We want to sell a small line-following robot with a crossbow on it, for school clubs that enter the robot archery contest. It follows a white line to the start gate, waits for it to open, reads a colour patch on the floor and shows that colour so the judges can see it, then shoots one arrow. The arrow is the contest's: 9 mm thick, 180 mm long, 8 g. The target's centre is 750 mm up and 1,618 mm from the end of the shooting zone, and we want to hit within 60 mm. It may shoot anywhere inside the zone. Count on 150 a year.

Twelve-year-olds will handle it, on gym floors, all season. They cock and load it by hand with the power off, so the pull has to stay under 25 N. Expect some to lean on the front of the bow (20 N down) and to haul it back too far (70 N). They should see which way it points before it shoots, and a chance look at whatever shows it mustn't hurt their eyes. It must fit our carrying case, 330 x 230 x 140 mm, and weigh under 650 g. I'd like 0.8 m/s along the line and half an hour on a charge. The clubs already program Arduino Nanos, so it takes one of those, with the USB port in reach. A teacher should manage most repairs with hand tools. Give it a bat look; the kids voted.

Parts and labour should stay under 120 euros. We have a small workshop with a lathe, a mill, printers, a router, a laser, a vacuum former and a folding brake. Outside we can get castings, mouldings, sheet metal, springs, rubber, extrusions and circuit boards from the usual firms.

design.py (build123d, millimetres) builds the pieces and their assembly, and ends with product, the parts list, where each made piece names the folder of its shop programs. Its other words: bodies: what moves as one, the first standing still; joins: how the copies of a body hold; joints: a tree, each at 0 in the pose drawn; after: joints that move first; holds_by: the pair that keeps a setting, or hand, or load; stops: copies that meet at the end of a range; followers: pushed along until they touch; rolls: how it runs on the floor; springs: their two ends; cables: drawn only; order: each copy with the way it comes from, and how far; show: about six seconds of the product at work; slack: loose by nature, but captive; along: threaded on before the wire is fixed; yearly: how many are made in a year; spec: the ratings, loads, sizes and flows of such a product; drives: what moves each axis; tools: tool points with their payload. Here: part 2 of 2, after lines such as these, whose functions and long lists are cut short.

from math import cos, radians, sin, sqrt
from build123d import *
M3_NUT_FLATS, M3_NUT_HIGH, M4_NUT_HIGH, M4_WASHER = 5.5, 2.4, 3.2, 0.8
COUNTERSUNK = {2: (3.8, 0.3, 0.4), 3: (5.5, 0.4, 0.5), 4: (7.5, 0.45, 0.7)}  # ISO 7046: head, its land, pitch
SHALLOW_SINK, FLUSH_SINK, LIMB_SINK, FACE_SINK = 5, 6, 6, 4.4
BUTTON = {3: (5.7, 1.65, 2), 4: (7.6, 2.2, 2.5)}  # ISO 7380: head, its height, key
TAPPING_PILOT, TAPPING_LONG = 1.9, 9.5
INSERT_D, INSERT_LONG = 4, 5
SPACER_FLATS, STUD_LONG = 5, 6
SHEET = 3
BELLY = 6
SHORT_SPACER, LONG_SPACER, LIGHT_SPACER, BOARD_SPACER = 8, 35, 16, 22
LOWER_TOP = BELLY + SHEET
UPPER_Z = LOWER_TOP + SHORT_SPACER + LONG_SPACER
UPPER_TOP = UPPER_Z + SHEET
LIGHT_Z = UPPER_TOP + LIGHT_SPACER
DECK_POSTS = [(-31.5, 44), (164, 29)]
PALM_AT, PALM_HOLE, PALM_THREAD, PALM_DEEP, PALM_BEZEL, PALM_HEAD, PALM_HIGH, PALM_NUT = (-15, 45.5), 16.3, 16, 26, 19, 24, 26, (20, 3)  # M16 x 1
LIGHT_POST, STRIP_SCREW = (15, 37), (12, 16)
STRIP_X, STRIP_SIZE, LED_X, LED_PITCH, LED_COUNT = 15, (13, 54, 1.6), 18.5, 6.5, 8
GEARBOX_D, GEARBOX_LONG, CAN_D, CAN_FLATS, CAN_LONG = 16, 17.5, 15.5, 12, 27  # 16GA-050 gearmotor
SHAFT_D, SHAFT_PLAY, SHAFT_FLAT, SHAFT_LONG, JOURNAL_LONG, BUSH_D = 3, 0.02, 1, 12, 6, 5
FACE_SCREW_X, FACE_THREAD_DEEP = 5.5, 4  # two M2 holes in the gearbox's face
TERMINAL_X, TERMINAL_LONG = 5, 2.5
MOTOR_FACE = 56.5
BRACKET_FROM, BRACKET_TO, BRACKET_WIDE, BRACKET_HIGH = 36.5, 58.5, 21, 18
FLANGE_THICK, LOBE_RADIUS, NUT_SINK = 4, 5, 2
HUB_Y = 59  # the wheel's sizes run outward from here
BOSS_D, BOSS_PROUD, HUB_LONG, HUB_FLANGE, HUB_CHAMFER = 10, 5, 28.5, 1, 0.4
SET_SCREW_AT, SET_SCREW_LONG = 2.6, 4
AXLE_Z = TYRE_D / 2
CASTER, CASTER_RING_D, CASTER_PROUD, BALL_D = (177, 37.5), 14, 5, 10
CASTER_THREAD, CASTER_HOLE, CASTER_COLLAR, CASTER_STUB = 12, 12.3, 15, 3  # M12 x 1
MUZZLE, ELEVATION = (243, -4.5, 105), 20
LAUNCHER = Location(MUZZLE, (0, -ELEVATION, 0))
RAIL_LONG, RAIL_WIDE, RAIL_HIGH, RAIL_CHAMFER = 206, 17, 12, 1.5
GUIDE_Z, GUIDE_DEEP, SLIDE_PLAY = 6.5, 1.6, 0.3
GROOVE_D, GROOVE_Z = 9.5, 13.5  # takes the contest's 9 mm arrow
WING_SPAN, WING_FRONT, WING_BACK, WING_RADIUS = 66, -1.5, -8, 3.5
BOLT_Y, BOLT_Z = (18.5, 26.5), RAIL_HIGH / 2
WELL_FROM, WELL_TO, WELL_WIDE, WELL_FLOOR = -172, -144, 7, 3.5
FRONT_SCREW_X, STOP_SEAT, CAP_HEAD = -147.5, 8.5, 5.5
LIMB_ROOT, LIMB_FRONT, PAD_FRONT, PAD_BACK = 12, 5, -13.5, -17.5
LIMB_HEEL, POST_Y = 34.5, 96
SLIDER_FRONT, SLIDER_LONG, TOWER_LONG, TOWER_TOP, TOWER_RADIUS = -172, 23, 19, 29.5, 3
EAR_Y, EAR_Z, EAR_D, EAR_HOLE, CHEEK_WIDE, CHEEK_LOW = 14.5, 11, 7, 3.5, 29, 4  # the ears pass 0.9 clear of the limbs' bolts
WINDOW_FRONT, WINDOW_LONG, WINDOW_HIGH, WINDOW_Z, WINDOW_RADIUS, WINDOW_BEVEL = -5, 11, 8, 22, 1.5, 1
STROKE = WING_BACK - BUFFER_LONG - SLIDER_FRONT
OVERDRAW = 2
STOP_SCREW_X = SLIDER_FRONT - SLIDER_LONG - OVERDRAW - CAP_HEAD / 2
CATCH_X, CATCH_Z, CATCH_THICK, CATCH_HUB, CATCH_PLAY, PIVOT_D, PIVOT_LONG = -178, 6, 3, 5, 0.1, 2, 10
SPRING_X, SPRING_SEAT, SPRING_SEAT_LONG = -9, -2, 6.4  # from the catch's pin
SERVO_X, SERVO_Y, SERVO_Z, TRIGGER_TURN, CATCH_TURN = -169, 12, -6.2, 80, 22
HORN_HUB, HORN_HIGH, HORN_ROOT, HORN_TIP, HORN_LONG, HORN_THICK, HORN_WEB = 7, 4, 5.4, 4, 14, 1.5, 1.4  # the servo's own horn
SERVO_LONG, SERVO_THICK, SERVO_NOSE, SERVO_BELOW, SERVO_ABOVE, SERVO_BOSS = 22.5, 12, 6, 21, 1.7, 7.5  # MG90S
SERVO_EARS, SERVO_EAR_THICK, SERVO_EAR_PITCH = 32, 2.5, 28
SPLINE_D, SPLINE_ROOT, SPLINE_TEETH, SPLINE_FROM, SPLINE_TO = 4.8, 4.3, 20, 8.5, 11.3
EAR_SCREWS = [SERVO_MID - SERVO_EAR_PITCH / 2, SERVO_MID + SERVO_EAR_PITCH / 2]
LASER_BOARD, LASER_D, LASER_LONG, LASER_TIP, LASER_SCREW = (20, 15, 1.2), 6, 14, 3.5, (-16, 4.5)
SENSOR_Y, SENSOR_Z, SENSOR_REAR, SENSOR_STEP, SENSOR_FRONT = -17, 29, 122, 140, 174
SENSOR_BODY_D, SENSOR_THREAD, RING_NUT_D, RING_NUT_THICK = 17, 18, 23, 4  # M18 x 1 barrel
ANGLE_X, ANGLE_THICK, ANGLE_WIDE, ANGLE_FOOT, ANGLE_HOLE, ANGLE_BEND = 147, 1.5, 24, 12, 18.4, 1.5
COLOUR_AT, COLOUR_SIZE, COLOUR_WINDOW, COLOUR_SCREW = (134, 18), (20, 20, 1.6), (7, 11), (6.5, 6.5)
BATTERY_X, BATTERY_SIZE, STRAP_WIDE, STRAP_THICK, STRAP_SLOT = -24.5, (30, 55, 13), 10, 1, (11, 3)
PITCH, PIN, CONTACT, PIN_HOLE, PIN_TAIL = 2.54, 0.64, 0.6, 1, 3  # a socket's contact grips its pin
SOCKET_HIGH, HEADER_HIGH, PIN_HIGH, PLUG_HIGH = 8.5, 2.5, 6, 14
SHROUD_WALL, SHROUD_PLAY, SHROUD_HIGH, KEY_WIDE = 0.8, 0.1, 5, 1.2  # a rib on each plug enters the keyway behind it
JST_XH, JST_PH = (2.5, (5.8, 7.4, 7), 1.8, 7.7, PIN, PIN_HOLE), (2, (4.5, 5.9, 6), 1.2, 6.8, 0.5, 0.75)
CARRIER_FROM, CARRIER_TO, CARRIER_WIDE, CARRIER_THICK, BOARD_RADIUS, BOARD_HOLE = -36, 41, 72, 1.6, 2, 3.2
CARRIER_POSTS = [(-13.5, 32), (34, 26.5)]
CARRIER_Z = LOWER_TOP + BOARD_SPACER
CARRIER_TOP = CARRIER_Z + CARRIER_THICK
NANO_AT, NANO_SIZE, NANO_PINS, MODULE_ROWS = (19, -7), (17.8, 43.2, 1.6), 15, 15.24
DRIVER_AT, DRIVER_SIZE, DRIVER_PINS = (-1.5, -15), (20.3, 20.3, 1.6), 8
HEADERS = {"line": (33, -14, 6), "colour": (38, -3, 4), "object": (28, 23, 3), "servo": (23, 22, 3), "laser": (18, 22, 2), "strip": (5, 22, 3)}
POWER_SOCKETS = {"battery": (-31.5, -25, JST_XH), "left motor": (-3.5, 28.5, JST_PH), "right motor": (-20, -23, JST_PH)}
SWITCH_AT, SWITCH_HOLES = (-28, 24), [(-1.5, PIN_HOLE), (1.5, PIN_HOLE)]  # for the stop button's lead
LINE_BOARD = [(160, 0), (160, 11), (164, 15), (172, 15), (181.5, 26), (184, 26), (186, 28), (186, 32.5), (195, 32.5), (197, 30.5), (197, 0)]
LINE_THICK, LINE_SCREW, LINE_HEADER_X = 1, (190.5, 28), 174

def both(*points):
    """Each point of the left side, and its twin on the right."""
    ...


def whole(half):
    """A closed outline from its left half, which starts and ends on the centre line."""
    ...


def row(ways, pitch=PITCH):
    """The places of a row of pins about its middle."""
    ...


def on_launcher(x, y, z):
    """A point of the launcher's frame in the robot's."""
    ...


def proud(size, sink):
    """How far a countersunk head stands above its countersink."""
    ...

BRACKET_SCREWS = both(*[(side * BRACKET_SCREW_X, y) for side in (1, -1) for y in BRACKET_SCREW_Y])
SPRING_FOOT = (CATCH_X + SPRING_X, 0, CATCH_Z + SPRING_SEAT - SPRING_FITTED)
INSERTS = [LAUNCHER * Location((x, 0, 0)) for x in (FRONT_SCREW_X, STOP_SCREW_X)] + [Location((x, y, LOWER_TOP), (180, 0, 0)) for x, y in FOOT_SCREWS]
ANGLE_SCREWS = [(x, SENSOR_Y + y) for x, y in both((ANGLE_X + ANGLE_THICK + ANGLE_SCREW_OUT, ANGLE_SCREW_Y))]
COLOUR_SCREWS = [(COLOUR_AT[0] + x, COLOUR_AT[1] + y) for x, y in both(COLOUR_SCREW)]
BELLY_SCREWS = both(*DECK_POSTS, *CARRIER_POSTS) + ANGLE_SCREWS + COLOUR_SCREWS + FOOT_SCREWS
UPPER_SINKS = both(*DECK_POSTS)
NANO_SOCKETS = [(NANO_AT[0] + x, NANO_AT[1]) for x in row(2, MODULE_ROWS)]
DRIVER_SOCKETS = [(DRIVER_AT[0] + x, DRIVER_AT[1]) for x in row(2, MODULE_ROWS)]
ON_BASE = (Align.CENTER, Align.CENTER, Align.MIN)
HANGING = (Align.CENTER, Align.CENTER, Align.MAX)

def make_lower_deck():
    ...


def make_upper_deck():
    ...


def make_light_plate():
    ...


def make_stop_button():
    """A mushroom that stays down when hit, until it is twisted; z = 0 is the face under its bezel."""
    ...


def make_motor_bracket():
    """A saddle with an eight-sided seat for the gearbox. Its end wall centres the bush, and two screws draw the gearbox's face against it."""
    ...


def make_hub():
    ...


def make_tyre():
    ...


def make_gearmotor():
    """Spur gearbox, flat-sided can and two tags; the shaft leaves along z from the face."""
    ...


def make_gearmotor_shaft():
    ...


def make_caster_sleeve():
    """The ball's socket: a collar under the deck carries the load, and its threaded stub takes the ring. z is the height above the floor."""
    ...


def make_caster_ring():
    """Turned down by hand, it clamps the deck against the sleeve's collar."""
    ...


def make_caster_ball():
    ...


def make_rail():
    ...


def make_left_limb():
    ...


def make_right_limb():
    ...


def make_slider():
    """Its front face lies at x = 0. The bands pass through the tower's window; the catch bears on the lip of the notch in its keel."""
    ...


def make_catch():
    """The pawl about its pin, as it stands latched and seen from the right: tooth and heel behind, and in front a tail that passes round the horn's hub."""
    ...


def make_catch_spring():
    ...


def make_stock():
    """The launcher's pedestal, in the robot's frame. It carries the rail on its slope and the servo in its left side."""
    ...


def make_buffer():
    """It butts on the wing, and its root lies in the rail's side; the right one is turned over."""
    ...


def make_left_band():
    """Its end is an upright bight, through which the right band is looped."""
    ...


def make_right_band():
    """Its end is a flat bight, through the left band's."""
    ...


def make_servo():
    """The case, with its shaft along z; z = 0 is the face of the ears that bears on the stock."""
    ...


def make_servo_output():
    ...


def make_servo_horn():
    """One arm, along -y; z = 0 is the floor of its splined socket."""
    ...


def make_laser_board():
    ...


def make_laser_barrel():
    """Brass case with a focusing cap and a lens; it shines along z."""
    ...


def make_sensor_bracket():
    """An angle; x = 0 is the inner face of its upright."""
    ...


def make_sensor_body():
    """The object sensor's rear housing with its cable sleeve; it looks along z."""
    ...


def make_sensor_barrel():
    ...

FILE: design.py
def make_ring_nut():
    with BuildPart() as nut:
        with BuildSketch():
            Circle(RING_NUT_D / 2)
            with PolarLocations(RING_NUT_D / 2 + 0.3, 24):
                Circle(0.9, mode=Mode.SUBTRACT)
            Circle(SENSOR_THREAD / 2, mode=Mode.SUBTRACT)
        extrude(amount=RING_NUT_THICK)
    return nut.part


def make_colour_sensor():
    """It lies face down on the lower deck, with its chip and white LED in the window."""
    with BuildPart() as board:
        Box(*COLOUR_SIZE, align=ON_BASE)
        with Locations(*both(COLOUR_SCREW)):
            Hole(BOARD_HOLE / 2)
        with Locations(*both((-3, 2.5))):
            Box(3, 3, 1.2, align=HANGING)
    return board.part


def make_led_strip():
    with BuildPart() as strip:
        with Locations((STRIP_X, 0)):
            Box(*STRIP_SIZE, align=HANGING)
        with Locations(*both(STRIP_SCREW)):
            Hole(BOARD_HOLE / 2)
        with Locations(*[(LED_X, y) for y in row(LED_COUNT, LED_PITCH)]):
            Box(5, 5, 1.6, align=ON_BASE)
    return strip.part


def make_battery():
    with BuildPart() as pack:
        Box(*BATTERY_SIZE, align=ON_BASE)
        fillet(pack.edges(), 2)
    return pack.part


def make_strap():
    wide, high = BATTERY_SIZE[1], BATTERY_SIZE[2] + SHEET
    with BuildPart() as strap:
        with BuildSketch(Plane.YZ):
            with Locations((0, high / 2)):
                RectangleRounded(wide + 2 * STRAP_THICK, high + 2 * STRAP_THICK, STRAP_THICK + 0.4)
                RectangleRounded(wide, high, 0.4, mode=Mode.SUBTRACT)
        extrude(amount=STRAP_WIDE / 2, both=True)
    return strap.part


def make_carrier_board():
    rows = [(x, y, NANO_PINS, PITCH) for x, y in NANO_SOCKETS] + [(x, y, DRIVER_PINS, PITCH) for x, y in DRIVER_SOCKETS]
    rows += [(*header, PITCH) for header in HEADERS.values()]
    with BuildPart() as board:
        with BuildSketch():
            with Locations(((CARRIER_FROM + CARRIER_TO) / 2, 0)):
                RectangleRounded(CARRIER_TO - CARRIER_FROM, CARRIER_WIDE, BOARD_RADIUS)
            with Locations(*both(*CARRIER_POSTS)):
                Circle(BOARD_HOLE / 2, mode=Mode.SUBTRACT)
            with Locations(*[(x, y + step) for x, y, ways, pitch in rows for step in row(ways, pitch)]):
                Circle(PIN_HOLE / 2, mode=Mode.SUBTRACT)
            for x, y, (pitch, *_, hole) in POWER_SOCKETS.values():
                with Locations(*[(x, y + step) for step in row(2, pitch)]):
                    Circle(hole / 2, mode=Mode.SUBTRACT)
            for step, size in SWITCH_HOLES:
                with Locations((SWITCH_AT[0] + step, SWITCH_AT[1])):
                    Circle(size / 2, mode=Mode.SUBTRACT)
        extrude(amount=CARRIER_THICK)
    return board.part


def make_line_board():
    with BuildPart() as board:
        with BuildSketch():
            Polygon(*whole(LINE_BOARD), align=None)
            with Locations(*both(LINE_SCREW)):
                Circle(BOARD_HOLE / 2, mode=Mode.SUBTRACT)
            with Locations(*[(LINE_HEADER_X, y) for y in row(HEADERS["line"][2])]):
                Circle(PIN_HOLE / 2, mode=Mode.SUBTRACT)
        extrude(amount=LINE_THICK, dir=(0, 0, 1))
    return board.part


def module(size, ways):
    """A plug-in board on two pin rows; z = 0 is the top of its sockets."""
    with BuildPart() as board:
        with Locations((0, 0, HEADER_HIGH)):
            Box(*size, align=ON_BASE)
        with GridLocations(MODULE_ROWS, 0, 2, 1):
            Box(PITCH, ways * PITCH, HEADER_HIGH, align=ON_BASE)
        with Locations((0, 0, -PIN_HIGH)), GridLocations(MODULE_ROWS, PITCH, 2, ways):
            Box(PIN, PIN, PIN_HIGH + HEADER_HIGH + PIN_TAIL, align=ON_BASE)
    return board.part


def make_controller():
    bare, top = module(NANO_SIZE, NANO_PINS), HEADER_HIGH + NANO_SIZE[2]
    with BuildPart() as nano:
        add(bare)
        with Locations((0, -6.5, top)):
            Box(7, 7, 1.2, rotation=(0, 0, 45), align=ON_BASE)  # processor
        with Locations((0, -18.5, top)):
            Box(7.7, 9.2, 4, align=ON_BASE)  # USB mini-B socket
        with Locations((0, -20, top + 0.5)):
            Box(6.9, 7, 3.1, align=ON_BASE, mode=Mode.SUBTRACT)
        with Locations((0, 3, top)):
            Box(6, 3.5, 2, align=ON_BASE)  # reset button
            Box(2.6, 1.3, 2.8, align=ON_BASE)
        with Locations((0, 9, top)), GridLocations(2.4, 0, 4, 1):
            Box(1.2, 2, 0.8, align=ON_BASE)  # status lamps
    return nano.part


def make_motor_driver():
    bare, top = module(DRIVER_SIZE, DRIVER_PINS), HEADER_HIGH + DRIVER_SIZE[2]
    with BuildPart() as driver:
        add(bare)
        with Locations((0, -2, top)):
            Box(5.6, 8.2, 1.4, align=ON_BASE)
        with Locations((0, 6.5, top)):
            Box(6, 3.2, 2.4, align=ON_BASE)
    return driver.part


def make_socket_strip(ways):
    with BuildPart() as strip:
        Box(PITCH, ways * PITCH, SOCKET_HIGH, align=ON_BASE)
        with GridLocations(0, PITCH, 1, ways):
            Box(PIN, PIN, PIN_TAIL, align=HANGING)
        with Locations((0, 0, SOCKET_HIGH)), GridLocations(0, PITCH, 1, ways):
            Box(CONTACT, PIN, PIN_HIGH + 0.5, align=HANGING, mode=Mode.SUBTRACT)
    return strip.part


def make_header(ways):
    """Pins in a low shroud, with a keyway in its rear wall."""
    deep, wide = PITCH + 2 * SHROUD_PLAY, ways * PITCH + 2 * SHROUD_PLAY
    with BuildPart() as header:
        Box(deep + 2 * SHROUD_WALL, wide + 2 * SHROUD_WALL, SHROUD_HIGH, align=ON_BASE)
        with Locations((0, 0, HEADER_HIGH)):
            Box(deep, wide, SHROUD_HIGH, align=ON_BASE, mode=Mode.SUBTRACT)
            Box(deep, KEY_WIDE + 2 * SHROUD_PLAY, SHROUD_HIGH, align=(Align.MAX, Align.CENTER, Align.MIN), mode=Mode.SUBTRACT)
        with Locations((0, 0, -PIN_TAIL)), GridLocations(0, PITCH, 1, ways):
            Box(PIN, PIN, PIN_TAIL + HEADER_HIGH + PIN_HIGH, align=ON_BASE)
    return header.part


def make_plug(ways):
    """Push-on ends of jumper leads, side by side, each with its latch window; the key stands on the back."""
    with BuildPart() as plug:
        Box(PITCH, ways * PITCH, PLUG_HIGH, align=ON_BASE)
        with GridLocations(0, PITCH, 1, ways):
            Box(CONTACT, PIN, PIN_HIGH + 0.5, align=ON_BASE, mode=Mode.SUBTRACT)
        with Locations((PITCH / 2, 0, 4)), GridLocations(0, PITCH, 1, ways):
            Box(0.8, 1.3, 2.5, mode=Mode.SUBTRACT)
        with Locations((PITCH / 2, 0, 0), (-PITCH / 2, 0, 0)), GridLocations(0, PITCH, 1, ways - 1):
            Box(0.4, 0.2, PLUG_HIGH, align=ON_BASE, mode=Mode.SUBTRACT)
        with Locations((-PITCH / 2 - SHROUD_WALL, 0, 0)):
            Box(SHROUD_WALL + 0.2, KEY_WIDE, PLUG_HIGH / 2, align=(Align.MIN, Align.CENTER, Align.MIN))
    return plug.part


def make_power_socket(series):
    pitch, (deep, wide, high), floor, _, pin, _ = series
    with BuildPart() as socket:
        Box(deep, wide, high, align=ON_BASE)
        with Locations((0, 0, floor)):
            Box(deep - 2 * SHROUD_WALL, wide - 2 * SHROUD_WALL, high, align=ON_BASE, mode=Mode.SUBTRACT)
            Box(deep, KEY_WIDE + 2 * SHROUD_PLAY, high, align=(Align.MIN, Align.CENTER, Align.MIN), mode=Mode.SUBTRACT)  # keyway
        with Locations((0, 0, -PIN_TAIL)), GridLocations(0, pitch, 1, 2):
            Box(pin, pin, PIN_TAIL + high - 1, align=ON_BASE)
    return socket.part


def make_power_plug(series):
    pitch, (deep, wide, high), floor, plug_high, pin, _ = series
    with BuildPart() as plug:
        Box(deep - 2 * SHROUD_WALL, wide - 2 * SHROUD_WALL, plug_high, align=ON_BASE)
        Box(deep / 2, KEY_WIDE, plug_high, align=(Align.MIN, Align.CENTER, Align.MIN))  # key
        with GridLocations(0, pitch, 1, 2):
            Box(pin - (PIN - CONTACT), pin, high - floor, align=ON_BASE, mode=Mode.SUBTRACT)
    return plug.part


# ================================================================ standard parts
def cross_recess(head, top):
    """A cross recess for a head of that size."""
    with BuildPart() as recess:
        with Locations((0, 0, top)):
            Cone(0.12 * head, 0.28 * head, 0.3 * head, align=HANGING)
        with BuildSketch(Plane.XY.offset(top)):
            Rectangle(head, 0.13 * head)
            Rectangle(0.13 * head, head)
        extrude(amount=-head, mode=Mode.INTERSECT)
    return recess.part


def make_countersunk_screw(size, long):
    """ISO 7046; z = 0 is the top of the head."""
    head, land, pitch = COUNTERSUNK[size]
    recess = cross_recess(head, 0)
    with BuildPart() as screw:
        with BuildSketch(Plane.XZ):
            Polygon((0, -long), ((size - pitch) / 2, -long), (size / 2, pitch / 2 - long), (size / 2, -land - (head - size) / 2),
                    (head / 2, -land), (head / 2, 0), (0, 0), align=None)
        revolve(axis=Axis.Z)
        add(recess, mode=Mode.SUBTRACT)
    return screw.part


def make_pan_screw(size, long, head, high):
    """ISO 7045, and its thread-forming kin; z = 0 is the face under the head."""
    recess = cross_recess(head, high)
    with BuildPart() as screw:
        Cylinder(head / 2, high, align=ON_BASE)
        fillet(screw.edges().sort_by(Axis.Z)[-1], high / 2)
        Cylinder(size / 2, long, align=HANGING)
        chamfer(screw.edges().sort_by(Axis.Z)[0], 0.12 * size)
        add(recess, mode=Mode.SUBTRACT)
    return screw.part


def hex_socket(flats, top, deep):
    with BuildSketch(Plane.XY.offset(top)) as hexagon:
        RegularPolygon(flats / 2, 6, major_radius=False)
    return extrude(hexagon.sketch, amount=-deep, mode=Mode.PRIVATE)


def make_cap_screw(long):
    """ISO 4762 M3."""
    socket = hex_socket(2.5, 3, 1.6)
    with BuildPart() as screw:
        Cylinder(CAP_HEAD / 2, 3, align=ON_BASE)
        Cylinder(3 / 2, long, align=HANGING)
        chamfer([screw.edges().sort_by(Axis.Z)[k] for k in (0, -1)], 0.3)
        add(socket, mode=Mode.SUBTRACT)
    return screw.part


def make_button_screw(size, long):
    """ISO 7380; z = 0 is the face under the head."""
    head, high, key = BUTTON[size]
    socket = hex_socket(key, high, 0.6 * high)
    crown, rim = (0.65 * key, high), (head / 2, 0.15 * high)
    with BuildPart() as screw:
        with BuildSketch(Plane.XZ):
            with BuildLine():
                Polyline(crown, (0, high), (0, -long), (0.4 * size, -long), (size / 2, 0.1 * size - long), (size / 2, 0), (head / 2, 0), rim)
                RadiusArc(rim, crown, -size)
            make_face()
        revolve(axis=Axis.Z)
        add(socket, mode=Mode.SUBTRACT)
    return screw.part


def make_set_screw():
    """ISO 4026 M3."""
    socket = hex_socket(1.5, 0, 1.5)
    with BuildPart() as screw:
        Cylinder(3 / 2, SET_SCREW_LONG, align=HANGING)
        chamfer(screw.edges().sort_by(Axis.Z)[0], 0.4)
        add(socket, mode=Mode.SUBTRACT)
    return screw.part


def make_pivot_pin():
    """ISO 2338."""
    with BuildPart() as pin:
        Cylinder(PIVOT_D / 2, PIVOT_LONG, align=ON_BASE)
        chamfer(pin.edges().filter_by(GeomType.CIRCLE), 0.2)
    return pin.part


def make_nut(size, flats, high):
    """ISO 4032."""
    with BuildPart() as nut:
        Cylinder(flats / sqrt(3) + 0.05, high, align=ON_BASE)
        chamfer(nut.edges().filter_by(GeomType.CIRCLE), flats / 14)
        with BuildSketch():
            RegularPolygon(flats / 2, 6, major_radius=False)
            Circle(size / 2, mode=Mode.SUBTRACT)
        extrude(amount=high, mode=Mode.INTERSECT)
    return nut.part


def make_ring(bore, outside, high, align=ON_BASE):
    """A washer or a threaded insert."""
    with BuildPart() as ring:
        Cylinder(outside / 2, high, align=align)
        Hole(bore / 2)
    return ring.part


def make_spacer(long, stud=False):
    """Hexagon brass, M3: tapped through, or tapped below with a stud on top."""
    with BuildPart() as spacer:
        with BuildSketch():
            RegularPolygon(SPACER_FLATS / 2, 6, major_radius=False)
        extrude(amount=long)
        Cylinder(3 / 2, STUD_LONG if stud else long, align=ON_BASE, mode=Mode.SUBTRACT)
        if stud:
            with Locations((0, 0, long)):
                Cylinder(3 / 2, STUD_LONG, align=ON_BASE)
    return spacer.part


# ================================================================ assembly
UNDER, FORWARD, BACKWARD, LEFTWARD, RIGHTWARD = (180, 0, 0), (0, 90, 0), (0, -90, 0), (-90, 0, 0), (90, 0, 0)
MOTORS = [Location((0, MOTOR_FACE, AXLE_Z), LEFTWARD), Location((0, -MOTOR_FACE, AXLE_Z), RIGHTWARD)]
WHEELS = [Location((0, HUB_Y, AXLE_Z), LEFTWARD), Location((0, -HUB_Y, AXLE_Z), RIGHTWARD)]
SERVO = LAUNCHER * Location((SERVO_X, SERVO_Y, SERVO_Z), RIGHTWARD)
STRIP_Z = LIGHT_Z - M3_NUT_HIGH
MODULE_Z = CARRIER_TOP + SOCKET_HIGH
LINE_HEADER = (LINE_HEADER_X, 0, BELLY)


def at(places, z, turn=(0, 0, 0)):
    return [Location((x, y, z), turn) for x, y in places]


def along_rail(x, spans, turn):
    """Places on the bolts' line, left and right."""
    return [LAUNCHER * Location((x, side * y, BOLT_Z), turn) for y in spans for side in (1, -1)]


def headers(ways, rise=0):
    return [Location((x, y, CARRIER_TOP + rise)) for x, y, count in HEADERS.values() if count == ways]


def power_sockets(series, rise=0):
    return [Location((x, y, CARRIER_TOP + rise)) for x, y, kind in POWER_SOCKETS.values() if kind == series]


if __name__ == "__main__":
    bracket, gearmotor, shaft, hub, tyre = make_motor_bracket(), make_gearmotor(), make_gearmotor_shaft(), make_hub(), make_tyre()
    sleeve, ball, caster_ring, buffer, ring_nut = make_caster_sleeve(), make_caster_ball(), make_caster_ring(), make_buffer(), make_ring_nut()
    short_spacer, long_spacer = make_spacer(SHORT_SPACER, stud=True), make_spacer(LONG_SPACER)
    light_spacer, board_spacer = make_spacer(LIGHT_SPACER), make_spacer(BOARD_SPACER)
    m2x5, m3x8, m3x12, m4x30 = (make_countersunk_screw(*size) for size in ((2, 5), (3, 8), (3, 12), (4, 30)))
    button_m3x8, button_m3x10, post_screw = (make_button_screw(*size) for size in ((3, 8), (3, 10), (4, 16)))
    pan_m3x8, pan_m3x12, tapping = make_pan_screw(3, 8, 5.6, 2.4), make_pan_screw(3, 12, 5.6, 2.4), make_pan_screw(2.2, TAPPING_LONG, 4.2, 1.8)
    m3_nut, m4_nut, m4_washer = make_nut(3, M3_NUT_FLATS, M3_NUT_HIGH), make_nut(4, 7, M4_NUT_HIGH), make_ring(4.3, 9, M4_WASHER)
    set_screw, insert = make_set_screw(), make_ring(3, INSERT_D, INSERT_LONG, HANGING)
    nano_socket, driver_socket = make_socket_strip(NANO_PINS), make_socket_strip(DRIVER_PINS)
    header, plug = {n: make_header(n) for n in (2, 3, 4, 6)}, {n: make_plug(n) for n in (2, 3, 4, 6)}
    motor_socket, motor_plug = make_power_socket(JST_PH), make_power_plug(JST_PH)
    flush, shallow = proud(3, FLUSH_SINK), proud(3, SHALLOW_SINK)

    assembly = Compound(children=[
        Location((0, 0, BELLY)) * make_lower_deck(),  # Lower deck
        Location((0, 0, UPPER_Z)) * make_upper_deck(),  # Upper deck
        Location((0, 0, LIGHT_Z)) * make_light_plate(),  # Light plate
        Location((*PALM_AT, UPPER_TOP)) * make_stop_button(),  # Stop button
        Location((*PALM_AT, UPPER_Z - PALM_NUT[1])) * make_ring(PALM_THREAD, *PALM_NUT),  # Button nut
        *[place * short_spacer for place in at(both(*DECK_POSTS), LOWER_TOP, (0, 0, 30))],  # Short spacer
        *[place * long_spacer for place in at(both(*DECK_POSTS), LOWER_TOP + SHORT_SPACER)],  # Long spacer
        *[place * light_spacer for place in at(both(LIGHT_POST), UPPER_TOP)],  # Light spacer
        *[place * board_spacer for place in at(both(*CARRIER_POSTS), LOWER_TOP)],  # Board spacer
        *[place * button_m3x8 for place in at(BELLY_SCREWS, BELLY, UNDER)],  # Belly screw
        *[place * button_m3x10 for place in at(BRACKET_SCREWS, BELLY, UNDER)],  # Bracket screw
        *[place * m3x8 for place in at(UPPER_SINKS, UPPER_TOP + shallow) + at(both(LIGHT_POST), LIGHT_Z + SHEET + shallow)],  # Deck screw
        *[place * m3x8 for place in at(both(LIGHT_POST), UPPER_Z - flush, UNDER)],  # Deck screw
        *[place * m3x12 for place in at(both(STRIP_SCREW), LIGHT_Z + SHEET + shallow)],  # Strip screw
        *[place * pan_m3x8 for place in at(both(*CARRIER_POSTS), CARRIER_TOP)],  # Pan screw
        *[place * pan_m3x12 for place in at(both(LINE_SCREW), BELLY - LINE_THICK, UNDER)],  # Line board screw
        *[place * m3_nut for place in at(BRACKET_SCREWS, LOWER_TOP + FLANGE_THICK - NUT_SINK)],  # M3 nut
        *[place * m3_nut for place in at(ANGLE_SCREWS, LOWER_TOP + ANGLE_THICK) + at(COLOUR_SCREWS, LOWER_TOP + COLOUR_SIZE[2])],  # M3 nut
        *[place * m3_nut for place in at(both(LINE_SCREW), LOWER_TOP) + at(both(STRIP_SCREW), STRIP_Z)],  # M3 nut
        *[place * m3_nut for place in at(both(STRIP_SCREW), STRIP_Z - STRIP_SIZE[2] - M3_NUT_HIGH)],  # M3 nut

        *[Location((0, 0, LOWER_TOP), (0, 0, turn)) * bracket for turn in (0, 180)],  # Motor bracket
        *[place * gearmotor for place in MOTORS],  # Gearmotor
        *[place * shaft for place in MOTORS],  # Gearmotor shaft
        *[place * Location((x, 0, BRACKET_TO - MOTOR_FACE)) * m2x5 for place in MOTORS for x in (FACE_SCREW_X, -FACE_SCREW_X)],  # Motor screw
        *[place * hub for place in WHEELS],  # Hub
        *[place * tyre for place in WHEELS],  # Tyre
        *[place * Location((SHAFT_FLAT + SET_SCREW_LONG, 0, SET_SCREW_AT), FORWARD) * set_screw for place in WHEELS],  # Set screw
        *[place * sleeve for place in at(both(CASTER), 0)],  # Caster sleeve
        *[place * ball for place in at(both(CASTER), BALL_D / 2)],  # Caster ball
        *[place * caster_ring for place in at(both(CASTER), LOWER_TOP)],  # Caster ring

        Location((0, 0, 0)) * make_stock(),  # Stock
        *[place * insert for place in INSERTS],  # Insert
        SERVO * make_servo(),  # Servo
        SERVO * make_servo_output(),  # Servo output
        *[SERVO * Location((x, 0, -SERVO_EAR_THICK), UNDER) * tapping for x in EAR_SCREWS],  # Tapping screw
        SERVO * Location((0, 0, SPLINE_TO)) * make_servo_horn(),  # Servo horn
        SERVO * Location((0, 0, SPLINE_TO + HORN_WEB)) * make_pan_screw(2.5, 5, 5, 2.1),  # Horn screw
        LAUNCHER * Location((CATCH_X, CATCH_THICK / 2, CATCH_Z), RIGHTWARD) * make_catch(),  # Catch
        LAUNCHER * Location((CATCH_X, PIVOT_LONG / 2, CATCH_Z), RIGHTWARD) * make_pivot_pin(),  # Catch pin
        LAUNCHER * Location(SPRING_FOOT) * make_catch_spring(),  # Catch spring
        LAUNCHER * make_rail(),  # Rail
        LAUNCHER * Location((FRONT_SCREW_X, 0, WELL_FLOOR)) * make_cap_screw(8),  # Rail screw
        LAUNCHER * Location((STOP_SCREW_X, 0, STOP_SEAT)) * make_cap_screw(14),  # Stop screw
        LAUNCHER * Location((SLIDER_FRONT, 0, 0)) * make_slider(),  # Slider
        LAUNCHER * Location((WING_BACK, RAIL_WIDE / 2, CHEEK_LOW)) * buffer,  # Buffer-1
        LAUNCHER * Location((WING_BACK, -RAIL_WIDE / 2, RAIL_HIGH), UNDER) * buffer,  # Buffer-2
        LAUNCHER * make_left_limb(),  # Left limb
        LAUNCHER * make_right_limb(),  # Right limb
        *[place * m4x30 for place in along_rail(LIMB_FRONT + proud(4, LIMB_SINK), BOLT_Y, FORWARD)],  # Limb bolt
        *[place * m4_nut for place in along_rail(WING_BACK, BOLT_Y, BACKWARD)],  # M4 nut
        *[place * m4_nut for place in along_rail(PAD_FRONT, [POST_Y], FORWARD) + along_rail(PAD_BACK, [POST_Y], BACKWARD)],  # M4 nut
        *[place * m4_washer for place in along_rail(PAD_FRONT + M4_NUT_HIGH, [POST_Y], FORWARD)],  # Post washer
        *[place * post_screw for place in along_rail(PAD_FRONT + M4_NUT_HIGH + M4_WASHER, [POST_Y], FORWARD)],  # Post screw
        LAUNCHER * make_left_band(),  # Left band
        LAUNCHER * make_right_band(),  # Right band
        LAUNCHER * make_laser_board(),  # Laser board
        LAUNCHER * Location((LASER_TIP, 0, -LASER_BOARD[2] - LASER_D / 2), FORWARD) * make_laser_barrel(),  # Laser barrel
        *[LAUNCHER * place * tapping for place in at(both(LASER_SCREW), -LASER_BOARD[2], UNDER)],  # Tapping screw

        Location((ANGLE_X + ANGLE_THICK, SENSOR_Y, LOWER_TOP), (0, 0, 180)) * make_sensor_bracket(),  # Sensor bracket
        Location((SENSOR_STEP, SENSOR_Y, SENSOR_Z), FORWARD) * make_sensor_body(),  # Object sensor body
        Location((SENSOR_STEP, SENSOR_Y, SENSOR_Z), FORWARD) * make_sensor_barrel(),  # Object sensor barrel
        *[Location((x, SENSOR_Y, SENSOR_Z), FORWARD) * ring_nut for x in (ANGLE_X - RING_NUT_THICK, ANGLE_X + ANGLE_THICK)],  # Ring nut
        Location((*COLOUR_AT, LOWER_TOP)) * make_colour_sensor(),  # Colour sensor
        Location((0, 0, STRIP_Z)) * make_led_strip(),  # LED strip
        Location((BATTERY_X, 0, LOWER_TOP)) * make_battery(),  # Battery
        Location((BATTERY_X, 0, BELLY)) * make_strap(),  # Battery strap
        Location((0, 0, BELLY - LINE_THICK)) * make_line_board(),  # Line board
        Location((0, 0, CARRIER_Z)) * make_carrier_board(),  # Carrier board
        *[place * nano_socket for place in at(NANO_SOCKETS, CARRIER_TOP)],  # Controller socket
        *[place * driver_socket for place in at(DRIVER_SOCKETS, CARRIER_TOP)],  # Driver socket
        Location((*NANO_AT, MODULE_Z)) * make_controller(),  # Controller
        Location((*DRIVER_AT, MODULE_Z)) * make_motor_driver(),  # Motor driver
        *[place * header[6] for place in headers(6) + [Location(LINE_HEADER)]],  # Six-way header
        *[place * header[4] for place in headers(4)],  # Four-way header
        *[place * header[3] for place in headers(3)],  # Three-way header
        *[place * header[2] for place in headers(2)],  # Two-way header
        *[place * plug[6] for place in headers(6, HEADER_HIGH) + [Location(LINE_HEADER) * Pos(0, 0, HEADER_HIGH)]],  # Six-way plug
        *[place * plug[4] for place in headers(4, HEADER_HIGH)],  # Four-way plug
        *[place * plug[3] for place in headers(3, HEADER_HIGH)],  # Three-way plug
        *[place * plug[2] for place in headers(2, HEADER_HIGH)],  # Two-way plug
        power_sockets(JST_XH)[0] * make_power_socket(JST_XH),  # Power socket
        power_sockets(JST_XH, JST_XH[2])[0] * make_power_plug(JST_XH),  # Power plug
        *[place * motor_socket for place in power_sockets(JST_PH)],  # Motor socket
        *[place * motor_plug for place in power_sockets(JST_PH, JST_PH[2])],  # Motor plug
    ])


# ================================================================ product
def copies(name, first, last=None):
    return [f"{name}-{k}" for k in range(first, (last or first) + 1)]


def made(folder, material, finish):
    return {"folder": folder, "material": material, "finish": finish}


def bought(name, material, finish, grams, *threads, **more):
    return {"bought": name, "material": material, "finish": finish, "grams": grams, **({"threads": list(threads)} if threads else {}), **more}


def thread(male, size, pitch, start, end, x=0):
    return {"male": male, "d": size, "pitch": pitch, "from": [x, 0, start], "to": [x, 0, end]}


def countersunk(size, long, grams):
    head, land, pitch = COUNTERSUNK[size]
    return bought(f"countersunk cross-recess screw ISO 7046 M{size}x{long}", "stainless steel 304", "stainless steel", grams,
                  thread(True, size, pitch, -land - (head - size) / 2, -long))


def spacer(long, grams):
    return bought(f"hexagon spacer M3x{long}, tapped through", "brass C360", "brass", grams, thread(False, 3, 0.5, 0, long))


UP, DOWN, AHEAD, BEHIND, LEFT, RIGHT = [0, 0, 1], [0, 0, -1], [1, 0, 0], [-1, 0, 0], [0, 1, 0], [0, -1, 0]
RAIL_AHEAD, RAIL_UP = list(Plane(LAUNCHER).x_dir), list(Plane(LAUNCHER).z_dir)
RAIL_BEHIND, RAIL_DOWN = [-v for v in RAIL_AHEAD], [-v for v in RAIL_UP]


def put(names, way=None, travel=30, **more):
    return {"put": [names] if isinstance(names, str) else names, **({"from": way, "travel": travel} if way else {}), **more}


# Supply rails
#   7.4 V: battery -> battery lead (JST XH) -> 2.5 A fuse F1 -> Q2, which the stop button SW1 turns off -> motor driver's VM, converter U1,
#          and through diode D2 the Nano's VIN, so that the USB lead cannot feed motors or servo
#   5 V, 2 A: step-down converter U1, in regulation down to the empty pack's 6 V -> servo (0.7 A stalled), LED strip (0.2 A) and object sensor (25 mA)
#   5 V logic, 0.3 A: Nano -> driver's VCC, line board, colour sensor, laser
# Left and right motor (1.2 A stalled, PWM held to 70 %): driver channels A and B, motor leads (JST PH)
# Servo: D10, held low while the Nano starts, servo lead.  LED strip: D11, strip lead.  Laser: D13 through Q1, laser lead
# Line board: A0 to A3, and colour sensor: I2C, both through the braided sleeve.  Object sensor: D2, its own lead
# Start button: D12.  Course switches: A6, A7 and D9.  The robot has no brakes and no encoders.
# Every plug is keyed. The three 3-way leads all run signal, the converter's +5 V, ground, so a swap does no harm.
# The stop button's contact opens when it is hit. Its two push-on ends may be swapped.
WIRE, SLEEVE_D = 1.5, 10
PLUG_TOP = CARRIER_TOP + HEADER_HIGH + PLUG_HIGH
LINE_PLUG_TOP = BELLY + HEADER_HIGH + PLUG_HIGH
SLEEVE = [(36, 12, 55), (47, 18, 45), (56, 29, 28), (77, 38, 18), (101, 33, 19), (124, 22, 24), (145, 12, 28), (160, 7, 32)]


def lead(colour, points, size=WIRE, start=UP, end=DOWN):
    """A cable on the chassis, which runs smoothly through its points."""
    ways = [start, *(list((Vector(b) - Vector(a)).normalized()) for a, b in zip(points, points[2:])), end]
    return {"d": size, "finish": f"{colour} plastic", "through": [["chassis", list(point), way] for point, way in zip(points, ways)]}


def beside(points, x=0, y=0, z=0):
    return [(a + x, b + y, c + z) for a, b, c in points]


def plug_leads(name, colours, route, end=DOWN):
    """One wire from each way of a plug; route gives its further points from its place in the row, counted from the middle."""
    x, y, ways = HEADERS[name]
    return [lead(colour, [(x, y + k * PITCH, PLUG_TOP), *route(k)], end=end) for colour, k in zip(colours, row(ways, 1))]


def power_leads(name, route, end):
    x, y, (pitch, _, floor, plug_high, *_) = POWER_SOCKETS[name]
    return [lead(colour, [(x, y + k * pitch, CARRIER_TOP + floor + plug_high), *route(k)], end=end) for colour, k in (("red", 0.5), ("black", -0.5))]


TAG_Y = MOTOR_FACE - GEARBOX_LONG - CAN_LONG - TERMINAL_LONG
CABLES = [
    lead("black", SLEEVE, SLEEVE_D, [0.75, 0.3, -0.6], [0.92, -0.3, 0.25]),
    *plug_leads("line", ("black", "white", "grey", "#7a4cc0", "#2870d0", "#18a878"), lambda k: [
        (32 - 0.8 * k, -8 + 2 * k, 57), (30 - 1.2 * k, 3 + 0.6 * k, 60), *beside(SLEEVE, y=1.2 * k, z=1), (170, 2 + 1.8 * k, 33),
        (LINE_HEADER_X, PITCH * k, LINE_PLUG_TOP)]),
    *[lead("yellow", [(LINE_HEADER_X, y, LINE_PLUG_TOP), (LINE_HEADER_X, y, BELLY)], PIN, DOWN) for y in row(HEADERS["line"][2])],
    *plug_leads("colour", ("#7a4020", "red", "orange", "yellow"), lambda k: [
        (35 - 0.6 * k, 3 + 1.8 * k, 56), *beside(SLEEVE[:5], y=1.3 * k, z=-1.5), (117, 23 + 1.8 * k, 16),
        (COLOUR_AT[0] - 8, COLOUR_AT[1] + PITCH * k, LOWER_TOP + COLOUR_SIZE[2])]),
    *plug_leads("object", ("#2860c8", "#a0603c", "black"), lambda k: [
        (34, 24 + WIRE * k, 55), (46, 24.5 + WIRE * k, 50), (60, 35 + WIRE * k, 33), (81, 42 + WIRE * k, 24), (101, 33 + WIRE * k, 27),
        (111 + WIRE * k, 12, 25.5), (109 + WIRE * k, -8, 25), (SENSOR_REAR - 5, SENSOR_Y, SENSOR_Z + WIRE * k)], AHEAD),
    *plug_leads("servo", ("#7a4020", "red", "orange"), lambda k: [
        (30, 21 + WIRE * k, 58), (46, 22 + WIRE * k, 55), (61, 19 + WIRE * k, 34), (81, 20 + WIRE * k, 25), (99, 22 + WIRE * k, 32),
        (101, 24 + WIRE * k, 43), on_launcher(SERVO_X + SERVO_NOSE, 29 + WIRE * k, SERVO_Z)], RAIL_BEHIND),
    *plug_leads("laser", ("#7a4020", "#e8602c"), lambda k: [
        (27, 18 + WIRE * k, 61), (46, 20 + WIRE * k, 57), (61, 16 + WIRE * k, 31), (82, 14 + WIRE * k, 24), (104, 13 + WIRE * k, 37),
        on_launcher(-128, 13 + WIRE * k, -6), on_launcher(-108, 3 + WIRE * k, -1.5), on_launcher(-65, WIRE * k, -1.2),
        on_launcher(-LASER_BOARD[0], WIRE * k, -0.8)], RAIL_AHEAD),
    *plug_leads("strip", ("#7a4020", "red", "orange"), lambda k: [
        (8, 23 + 2 * k, 56), (STRIP_X + PITCH * k, 25, 62), (STRIP_X + PITCH * k, 25, STRIP_Z - STRIP_SIZE[2])], UP),
    *power_leads("battery", lambda k: [(-36, -25 + 2.5 * k, 46.5), (-40, -24.5 + 2.5 * k, 41), (-39, -23.5 + 2.5 * k, 31),
                                       (-37, -23 + 2.5 * k, LOWER_TOP + BATTERY_SIZE[2])], DOWN),
    *power_leads("left motor", lambda k: [(-3.5 + 2 * k, 33, 47), (-3 + 2 * k, 39, 40), (-2 + 2 * k, 33, 27), (4 * k, 14, 26), (8 * k, 5, 21),
                                          (2 * TERMINAL_X * k, TAG_Y, AXLE_Z)], LEFT),
    *power_leads("right motor", lambda k: [(-19 + 2 * k, -30, 47), (-12 + 2 * k, -39, 40), (-4 + 2 * k, -33, 27), (4 * k, -14, 26), (8 * k, -5, 21),
                                           (2 * TERMINAL_X * k, -TAG_Y, AXLE_Z)], RIGHT),
    *[lead("grey", [(SWITCH_AT[0] + k, SWITCH_AT[1], CARRIER_TOP), (-28 + k, 29, 40), (-27.5 + 0.8 * k, 39, 36), (-25 + 0.4 * k, 43.5 + k, 26),
                    (-20, 45.5 + 1.6 * k, 22.5), (PALM_AT[0] - 3, PALM_AT[1] + 1.7 * k, UPPER_TOP - PALM_DEEP)], end=UP) for k, _ in SWITCH_HOLES],
]

GEARMOTOR = "DC gear motor 16GA-050, 6 V, 800 rpm, 1.2 A stalled"
SERVO_UNIT = "micro servo MG90S, metal gears, 5 V, 0.18 N m"
CASTER_UNIT = "ball castor 10 mm, panel mount M12x1"
OBJECT_SENSOR = "infrared object sensor E18-D80NK, 5 V, M18x1"
LASER = "laser module, 650 nm, 5 V, 1 mW, class 2"
BAND = "rubber band 80 x 4.5 x 1.2, natural rubber"
KNOT = on_launcher(SLIDER_FRONT + WINDOW_FRONT, 0, WINDOW_Z)
POSTS = [on_launcher(PAD_FRONT, side * POST_Y, 0) for side in (1, -1)]
ON_CARRIER = [*copies("Controller socket", 1, 2), *copies("Driver socket", 1, 2), "Power socket-1", *copies("Motor socket", 1, 2),
              "Six-way header-1", "Four-way header-1", "Two-way header-1", *copies("Three-way header", 1, 3)]

product = {
    "name": "Line-following archery robot",
    "yearly": 150,
    "pieces": {
        "Lower deck": made("lower_deck", "acrylic", "black plastic"),
        "Upper deck": made("upper_deck", "acrylic", "black plastic"),
        "Light plate": made("light_plate", "acrylic", "white plastic"),
        "Stop button": bought("emergency-stop button M16x1, 24 mm mushroom, twist to reset, one opening contact, push-on tabs", "PA6", "red plastic", 14,
                              thread(True, PALM_THREAD, 1, -2, -14)),
        "Button nut": bought("ring nut M16x1, sold with the stop button", "PA6", "black plastic", 0.8, thread(False, PALM_THREAD, 1, 0, PALM_NUT[1])),
        "Motor bracket": made("motor_bracket", "PETG", "black plastic"),

        "Hub": {**made("hub", "aluminium 6061-T6", "aluminium"),
                "threads": [{"male": False, "d": 3, "pitch": 0.5, "from": [BOSS_D / 2, 0, SET_SCREW_AT], "to": [SHAFT_D / 2, 0, SET_SCREW_AT]}]},
        "Tyre": made("tyre", "silicone", "black rubber"),
        "Stock": made("stock", "PETG", "black plastic"),
        "Rail": made("rail", "PETG", "black plastic"),
        "Slider": made("slider", "PETG", "black plastic"),
        "Left limb": made("left_limb", "PETG", "black plastic"),
        "Right limb": made("right_limb", "PETG", "black plastic"),
        "Catch": made("catch", "acetal (POM)", "black plastic"),
        "Catch spring": made("catch_spring", "spring steel", "steel"),
        "Buffer": made("buffer", "rubber", "black rubber"),
        "Sensor bracket": made("sensor_bracket", "aluminium 5052-H32", "aluminium"),
        "Carrier board": made("carrier_board", "FR4", "#c0201e plastic"),
        "Line board": made("line_board", "FR4", "#c0201e plastic"),
        "Gearmotor": bought(GEARMOTOR, "steel", "steel", 29, *[thread(False, 2, 0.4, 0, -FACE_THREAD_DEEP, x) for x in (FACE_SCREW_X, -FACE_SCREW_X)]),
        "Gearmotor shaft": bought(GEARMOTOR, "steel", "steel", 1),
        "Caster sleeve": bought(CASTER_UNIT, "PP", "white plastic", 0.5, thread(True, CASTER_THREAD, 1, LOWER_TOP - 1, LOWER_TOP + CASTER_STUB)),
        "Caster ring": bought("plain ring nut M12x1, sold with the castor", "PP", "white plastic", 0.2, thread(False, CASTER_THREAD, 1, 0, CASTER_PROUD)),
        "Caster ball": bought(CASTER_UNIT, "PP", "white plastic", 0.5),
        "Servo": bought(SERVO_UNIT, "PC", "#3a3034 plastic", 12.4),
        "Servo output": bought(SERVO_UNIT, "brass", "brass", 1, thread(False, 2.5, 0.45, SPLINE_TO, SPLINE_TO - 6)),
        "Servo horn": bought("servo horn with one arm, 20 teeth, sold with the MG90S", "PA6", "black plastic", 0.2),
        "Left band": bought(BAND, "rubber NR", "#eeb028 plastic", 0.9),
        "Right band": bought(BAND, "rubber NR", "#eeb028 plastic", 0.9),
        "Laser board": bought(LASER, "FR4", "light grey plastic", 0.8),
        "Laser barrel": bought(LASER, "brass", "brass", 1.5),
        "Object sensor body": bought(OBJECT_SENSOR, "ABS", "#ee9418 plastic", 6),
        "Object sensor barrel": bought(OBJECT_SENSOR, "ABS", "black plastic", 11, thread(True, SENSOR_THREAD, 1, 0, SENSOR_FRONT - SENSOR_STEP)),
        "Ring nut": bought("ring nut M18x1", "ABS", "black plastic", 0.8, thread(False, SENSOR_THREAD, 1, 0, RING_NUT_THICK)),
        "Colour sensor": bought("colour sensor module TCS34725 with white LED, 5 V, I2C", "FR4", "#1c3c8c plastic", 2),
        "LED strip": bought("LED strip, 8 x WS2812B, 5 V, 1 W in one colour", "FR4", "white plastic", 3),
        "Battery": bought("lithium-polymer battery 2S 7.4 V 500 mAh with protection circuit and thermistor", "aluminium laminate", "dark grey plastic", 34),
        "Battery strap": bought("hook-and-loop strap 10 x 180", "fabric", "black fabric", 1, flexible=True),
        "Controller": bought("Arduino Nano module, 5 V", "FR4", "#34507e plastic", 6),
        "Motor driver": bought("motor driver module TB6612FNG, 2 x 1.2 A", "FR4", "#c8322a plastic", 3),
        "Controller socket": bought("socket strip 1x15, 2.54 mm", "PBT-GF30", "black plastic", 1.2),
        "Driver socket": bought("socket strip 1x8, 2.54 mm", "PBT-GF30", "black plastic", 0.6),
        **{f"{word}-way header": bought(f"shrouded pin header 1x{n}, 2.54 mm, with keyway", "PBT-GF30", "black plastic", round(0.1 * n, 2))
           for word, n in (("Two", 2), ("Three", 3), ("Four", 4), ("Six", 6))},
        **{f"{word}-way plug": bought(f"jumper plug 1x{n}, 2.54 mm, keyed", "PA6", "black plastic", round(0.12 * n, 2))
           for word, n in (("Two", 2), ("Three", 3), ("Four", 4), ("Six", 6))},
        "Power socket": bought("socket JST B2B-XH-A, 3 A", "PA6", "white plastic", 0.3),
        "Power plug": bought("plug JST XHP-2, 3 A", "PA6", "white plastic", 0.2),
        "Motor socket": bought("socket JST B2B-PH-K-S, 2 A", "PA6", "white plastic", 0.15),
        "Motor plug": bought("plug JST PHR-2, 2 A", "PA6", "white plastic", 0.1),
        "Short spacer": bought(f"hexagon spacer M3x{SHORT_SPACER} with stud", "brass C360", "brass", 1.4,
                               thread(False, 3, 0.5, 0, STUD_LONG), thread(True, 3, 0.5, SHORT_SPACER, SHORT_SPACER + STUD_LONG)),
        "Long spacer": spacer(LONG_SPACER, 4.8),
        "Light spacer": spacer(LIGHT_SPACER, 2.2),
        "Board spacer": spacer(BOARD_SPACER, 3),
        "Deck screw": countersunk(3, 8, 0.5),
        "Belly screw": {"bought": "ISO7380 M3x8"},
        "Bracket screw": {"bought": "ISO7380 M3x10"},
        "Strip screw": countersunk(3, 12, 0.7),
        "Limb bolt": countersunk(4, 30, 2.7),
        "Pan screw": {"bought": "ISO7045 M3x8"},
        "Line board screw": {"bought": "ISO7045 M3x12"},
        "Motor screw": countersunk(2, 5, 0.15),
        "Horn screw": {"bought": "ISO7045 M2.5x5"},
        "Catch pin": {"bought": "ISO2338 2x10"},
        "Tapping screw": {"bought": "TAPPING 2.2x9.5"},
        "Rail screw": {"bought": "ISO4762 M3x8", "finish": "blackened steel"},
        "Stop screw": {"bought": "ISO4762 M3x14", "finish": "blackened steel"},
        "Post screw": {"bought": "ISO7380 M4x16", "finish": "stainless steel"},
        "Post washer": {"bought": "ISO7089 M4"},
        "Set screw": {"bought": "ISO4026 M3x4"},
        "Insert": {"bought": "INSERT M3x5"},
        "M3 nut": {"bought": "ISO4032 M3"},
        "M4 nut": {"bought": "ISO4032 M4"},
    },
    "bodies": {
        "chassis": ["Lower deck-1"],
        "left wheel": ["Gearmotor shaft-1", "Hub-1", "Tyre-1", "Set screw-1"],
        "right wheel": ["Gearmotor shaft-2", "Hub-2", "Tyre-2", "Set screw-2"],
        "left ball": ["Caster ball-1"],
        "right ball": ["Caster ball-2"],
        "horn": ["Servo output-1", "Servo horn-1", "Horn screw-1"],
        "catch": ["Catch-1"],
        "slider": ["Slider-1"],
    },
    "joins": [
        *[[f"Tyre-{k}", f"Hub-{k}", "overmould"] for k in (1, 2)],
        ["Catch pin-1", "Rail-1", "glue"],  # a drop in the hole's mouth
        *[[f"Insert-{k}", "Stock-1", "press"] for k in range(1, len(INSERTS) + 1)],  # knurled, and melted in with a hot iron
        *[[f"Buffer-{k}", "Rail-1", "glue"] for k in (1, 2)],  # at the root only, so that they are free to give
        ["Left band-1", "Right band-1", "tie"],
        # The strap closes on its own hooks and loops
        ["Battery strap-1", "Battery-1", "tie"],
        ["Battery strap-1", "Lower deck-1", "tie"],
        # Sockets and headers are soldered by their pins; plugs and modules hold by spring contacts and pull off by hand
        *[[name, "Carrier board-1", "solder"] for name in ON_CARRIER],
        ["Six-way header-2", "Line board-1", "solder"],
        *[["Controller-1", name, "press"] for name in copies("Controller socket", 1, 2)],
        *[["Motor driver-1", name, "press"] for name in copies("Driver socket", 1, 2)],
        *[[f"{kind} plug-{k}", f"{kind} header-{k}", "press"] for kind, count in (("Six-way", 2), ("Four-way", 1), ("Three-way", 3), ("Two-way", 1)) for k in range(1, count + 1)],
        ["Power plug-1", "Power socket-1", "press"],
        *[[f"Motor plug-{k}", f"Motor socket-{k}", "press"] for k in (1, 2)],
    ],
    "joints": [
        {"name": "left wheel", "type": "hinge", "on": "chassis", "moves": "left wheel", "at": [0, MOTOR_FACE, AXLE_Z], "axis": LEFT},
        {"name": "right wheel", "type": "hinge", "on": "chassis", "moves": "right wheel", "at": [0, -MOTOR_FACE, AXLE_Z], "axis": LEFT},
        # The servo could turn 180 degrees; the controller uses these 80. To cock, a hand draws the slider back until the catch snaps in, with the power on or off.
        {"name": "trigger", "type": "hinge", "on": "chassis", "moves": "horn", "at": on_launcher(SERVO_X, 0, SERVO_Z), "axis": RIGHT, "range": [0, TRIGGER_TURN]},
        {"name": "catch", "type": "hinge", "on": "chassis", "moves": "catch", "at": on_launcher(CATCH_X, 0, CATCH_Z), "axis": RIGHT, "range": [0, CATCH_TURN]},
        {"name": "shot", "type": "slide", "on": "chassis", "moves": "slider", "at": on_launcher(SLIDER_FRONT, 0, GUIDE_Z), "axis": RAIL_AHEAD,
         "range": [-OVERDRAW, STROKE], "after": {"trigger": TRIGGER_TURN, "catch": CATCH_TURN}, "holds_by": ["Slider-1", "Catch-1"]},
        *[{"name": f"{side} caster", "type": "ball", "on": "chassis", "moves": f"{side} ball", "at": [x, y, BALL_D / 2], "axis": LEFT, "slack": True}
          for side, (x, y) in zip(("left", "right"), both(CASTER))],
    ],
    "stops": [{"joint": "shot", "at": STROKE, "between": ["Slider-1", "Buffer-1"]},
              {"joint": "shot", "at": -OVERDRAW, "between": ["Slider-1", "Stop screw-1"]},
              {"joint": "catch", "at": 0, "between": ["Catch-1", "Rail-1"]}],
    "followers": [{"joint": "catch", "between": ["Catch-1", "Servo horn-1", "Slider-1"], "toward": -1}],
    "springs": [*[{"copy": f"{name} band-1", "from": ["chassis", post], "to": ["slider", KNOT]} for name, post in zip(("Left", "Right"), POSTS)],
                {"copy": "Catch spring-1", "from": ["chassis", on_launcher(*SPRING_FOOT)], "to": ["catch", on_launcher(SPRING_FOOT[0], 0, CATCH_Z + SPRING_SEAT)]}],
    "drives": [{"joint": "left wheel", "by": ["Gearmotor-1", "Gearmotor shaft-1"], "rated": 0.015, "peak": 0.055, "speed": 4800},
               {"joint": "right wheel", "by": ["Gearmotor-2", "Gearmotor shaft-2"], "rated": 0.015, "peak": 0.055, "speed": 4800},
               {"joint": "trigger", "by": ["Servo-1", "Servo output-1"], "rated": 0.09, "peak": 0.18, "speed": 600}],
    "tools": [{"on": "Slider-1", "at": on_launcher(SLIDER_FRONT, 0, GROOVE_Z), "payload_kg": 0.008}],
    "rolls": {"along": AHEAD, "wheels": [["left wheel", "Tyre-1"], ["right wheel", "Tyre-2"], ["left caster.turn", "Caster ball-1"], ["right caster.turn", "Caster ball-2"]]},
    "cables": CABLES,
    # The set screws, the motors' and the horn's screws, the countersunk screws and the M4 nuts take a thread lock that is safe for plastics.
    # Countersunk screws in acrylic are tightened to 0.08 N m only (13 MPa on their seats). The horn goes on square to the case, with the servo parked.
    "order": [
        put("Lower deck-1"),
        *[put([f"Caster sleeve-{k}", f"Caster ball-{k}"], DOWN) for k in (1, 2)], put(copies("Caster ring", 1, 2), UP),
        {"group": "line sensor", "steps": [put("Line board-1"), put("Six-way header-2", UP)]},
        put("@line sensor", DOWN), put(copies("Line board screw", 1, 2), DOWN), put(copies("M3 nut", 13, 14), UP),
        *[step for k, inside, outside in ((1, RIGHT, LEFT), (2, LEFT, RIGHT)) for step in (
            {"group": f"motor {k}", "steps": [put(f"Motor bracket-{k}"), put([f"Gearmotor-{k}", f"Gearmotor shaft-{k}"], inside, 40),
                                              put(copies("Motor screw", 2 * k - 1, 2 * k), outside, 20)]},
            put(f"@motor {k}", UP))],
        put(copies("M3 nut", 1, 8), UP), put(copies("Bracket screw", 1, 8), DOWN),
        *[step for k, way in ((1, LEFT), (2, RIGHT)) for step in (
            {"group": f"wheel {k}", "steps": [put(f"Hub-{k}"), put(f"Tyre-{k}", in_place="poured")]},
            put(f"@wheel {k}", way), put(f"Set screw-{k}", AHEAD, 20))],
        put("Colour sensor-1", UP), put("Sensor bracket-1", UP), put(copies("Belly screw", 9, 12), DOWN), put(copies("M3 nut", 9, 12), UP),
        {"group": "object sensor", "steps": [put(["Object sensor body-1", "Object sensor barrel-1"]), put("Ring nut-1", AHEAD, 40)]},
        put("@object sensor", BEHIND, 40), put("Ring nut-2", AHEAD, 40),
        put("Battery-1", UP), put("Battery strap-1", in_place="tied"),
        put(copies("Belly screw", 1, 8), DOWN), put(copies("Short spacer", 1, 4) + copies("Board spacer", 1, 4), UP), put(copies("Long spacer", 1, 4), UP),
        {"group": "trigger", "steps": [
            put("Stock-1"), put(copies("Insert", 1, 2), RAIL_UP, 15), put(copies("Insert", 3, len(INSERTS)), DOWN, 15),
            {"group": "servo", "steps": [put(["Servo-1", "Servo output-1"]), put("Servo horn-1", RIGHT, 15), put("Horn screw-1", RIGHT, 15)]},
            put("@servo", RAIL_UP), put(copies("Tapping screw", 1, 2), LEFT), put("Catch spring-1", RAIL_UP)]},
        put("@trigger", UP, 60), put(copies("Belly screw", 13, len(BELLY_SCREWS)), DOWN),
        {"group": "carrier", "steps": [put("Carrier board-1"), put(ON_CARRIER, UP)]},
        put("@carrier", UP, 40), put(copies("Pan screw", 1, 4), UP), put(["Controller-1", "Motor driver-1"], UP),
        put(copies("Six-way plug", 1, 2) + ["Four-way plug-1", "Two-way plug-1"] + copies("Three-way plug", 1, 3) + ["Power plug-1"] + copies("Motor plug", 1, 2), UP),
        {"group": "light", "steps": [
            put("Light plate-1"), put(copies("Strip screw", 1, 2), UP), put(copies("M3 nut", 15, 16), DOWN), put("LED strip-1", DOWN),
            put(copies("M3 nut", 17, 18), DOWN)]},
        {"group": "upper deck", "steps": [
            put("Upper deck-1"), put(copies("Deck screw", 7, 8), DOWN), put(copies("Light spacer", 1, 2), UP),
            put("Stop button-1", UP, 40), put("Button nut-1", DOWN)]},
        put("@upper deck", UP, 40), put(copies("Deck screw", 1, 4), UP),
        {"group": "bow", "steps": [
            put("Rail-1"), put(["Left limb-1", "Right limb-1"], RAIL_AHEAD, 40),
            put(copies("Limb bolt", 1, 2), RAIL_AHEAD, 40), put(copies("M4 nut", 1, 2), RAIL_BEHIND),
            put(copies("Limb bolt", 3, 4), RAIL_AHEAD, 40), put(copies("M4 nut", 3, 4), RAIL_BEHIND),
            put(copies("Buffer", 1, 2), RAIL_UP), put("Catch-1", RAIL_DOWN), put("Catch pin-1", LEFT), put("Slider-1", RAIL_BEHIND, 45),
            *[step for k in (1, 2) for step in (
                {"group": f"post {k}", "steps": [put(f"Post screw-{k}"), put(f"Post washer-{k}", RAIL_BEHIND), put(f"M4 nut-{4 + k}", RAIL_BEHIND)]},
                put(f"@post {k}", RAIL_AHEAD), put(f"M4 nut-{6 + k}", RAIL_BEHIND))],
            put(["Laser board-1", "Laser barrel-1"], RAIL_DOWN), put(copies("Tapping screw", 3, 4), RAIL_DOWN)]},
        put("@bow", RAIL_UP, 60), put(["Rail screw-1", "Stop screw-1"], RAIL_UP, 40),
        put("@light", UP), put(copies("Deck screw", 5, 6), UP),
        put("Left band-1", in_place="threaded"), put("Right band-1", in_place="tied"),
    ],
    "show": [
        {"move": {"roll": 300}, "seconds": 1.8},
        {"light": True, "seconds": 0.6},
        {"move": {"trigger": TRIGGER_TURN}, "seconds": 0.5},
        {"move": {"shot": STROKE}, "seconds": 0.4},
        {"move": {"trigger": 0, "roll": 450}, "seconds": 1.1},
        {"move": {"shot": -OVERDRAW}, "seconds": 1.3},
        {"move": {"shot": 0}, "seconds": 0.3},
    ],
    # The drawn bands pull with 11.5 N at each limb and 20 N at the slider, and store 1.5 J. The 8 g arrow leaves at about 11.5 m/s
    # and is within 60 of the target's centre, 750 high, from 2.1 to 2.7 m. The tail grounds on a ramp of over 8 degrees.
    "spec": {"size": [296, 207, 127], "grams": 565, "volts": 7.4, "watts": 6, "run_hours": 0.5,
             # Under the drawn slider the catch resists with up to 110 N mm, at a friction of 0.4.
             "work": [{"drive": "trigger", "by": "motor", "out": "catch", "travel": CATCH_TURN, "newtons": 110, "rated": 90}],
             "loads": [{"joint": "shot", "newtons": 20},
                       {"on": "Stop screw-1", "newtons": 70, "way": RAIL_BEHIND},
                       {"on": "Rail-1", "newtons": 20, "way": DOWN, "at": MUZZLE},
                       *[{"on": f"Post screw-{k}", "newtons": 11.5, "way": list((Vector(KNOT) - Vector(post)).normalized())} for k, post in enumerate(POSTS, 1)]]},
}
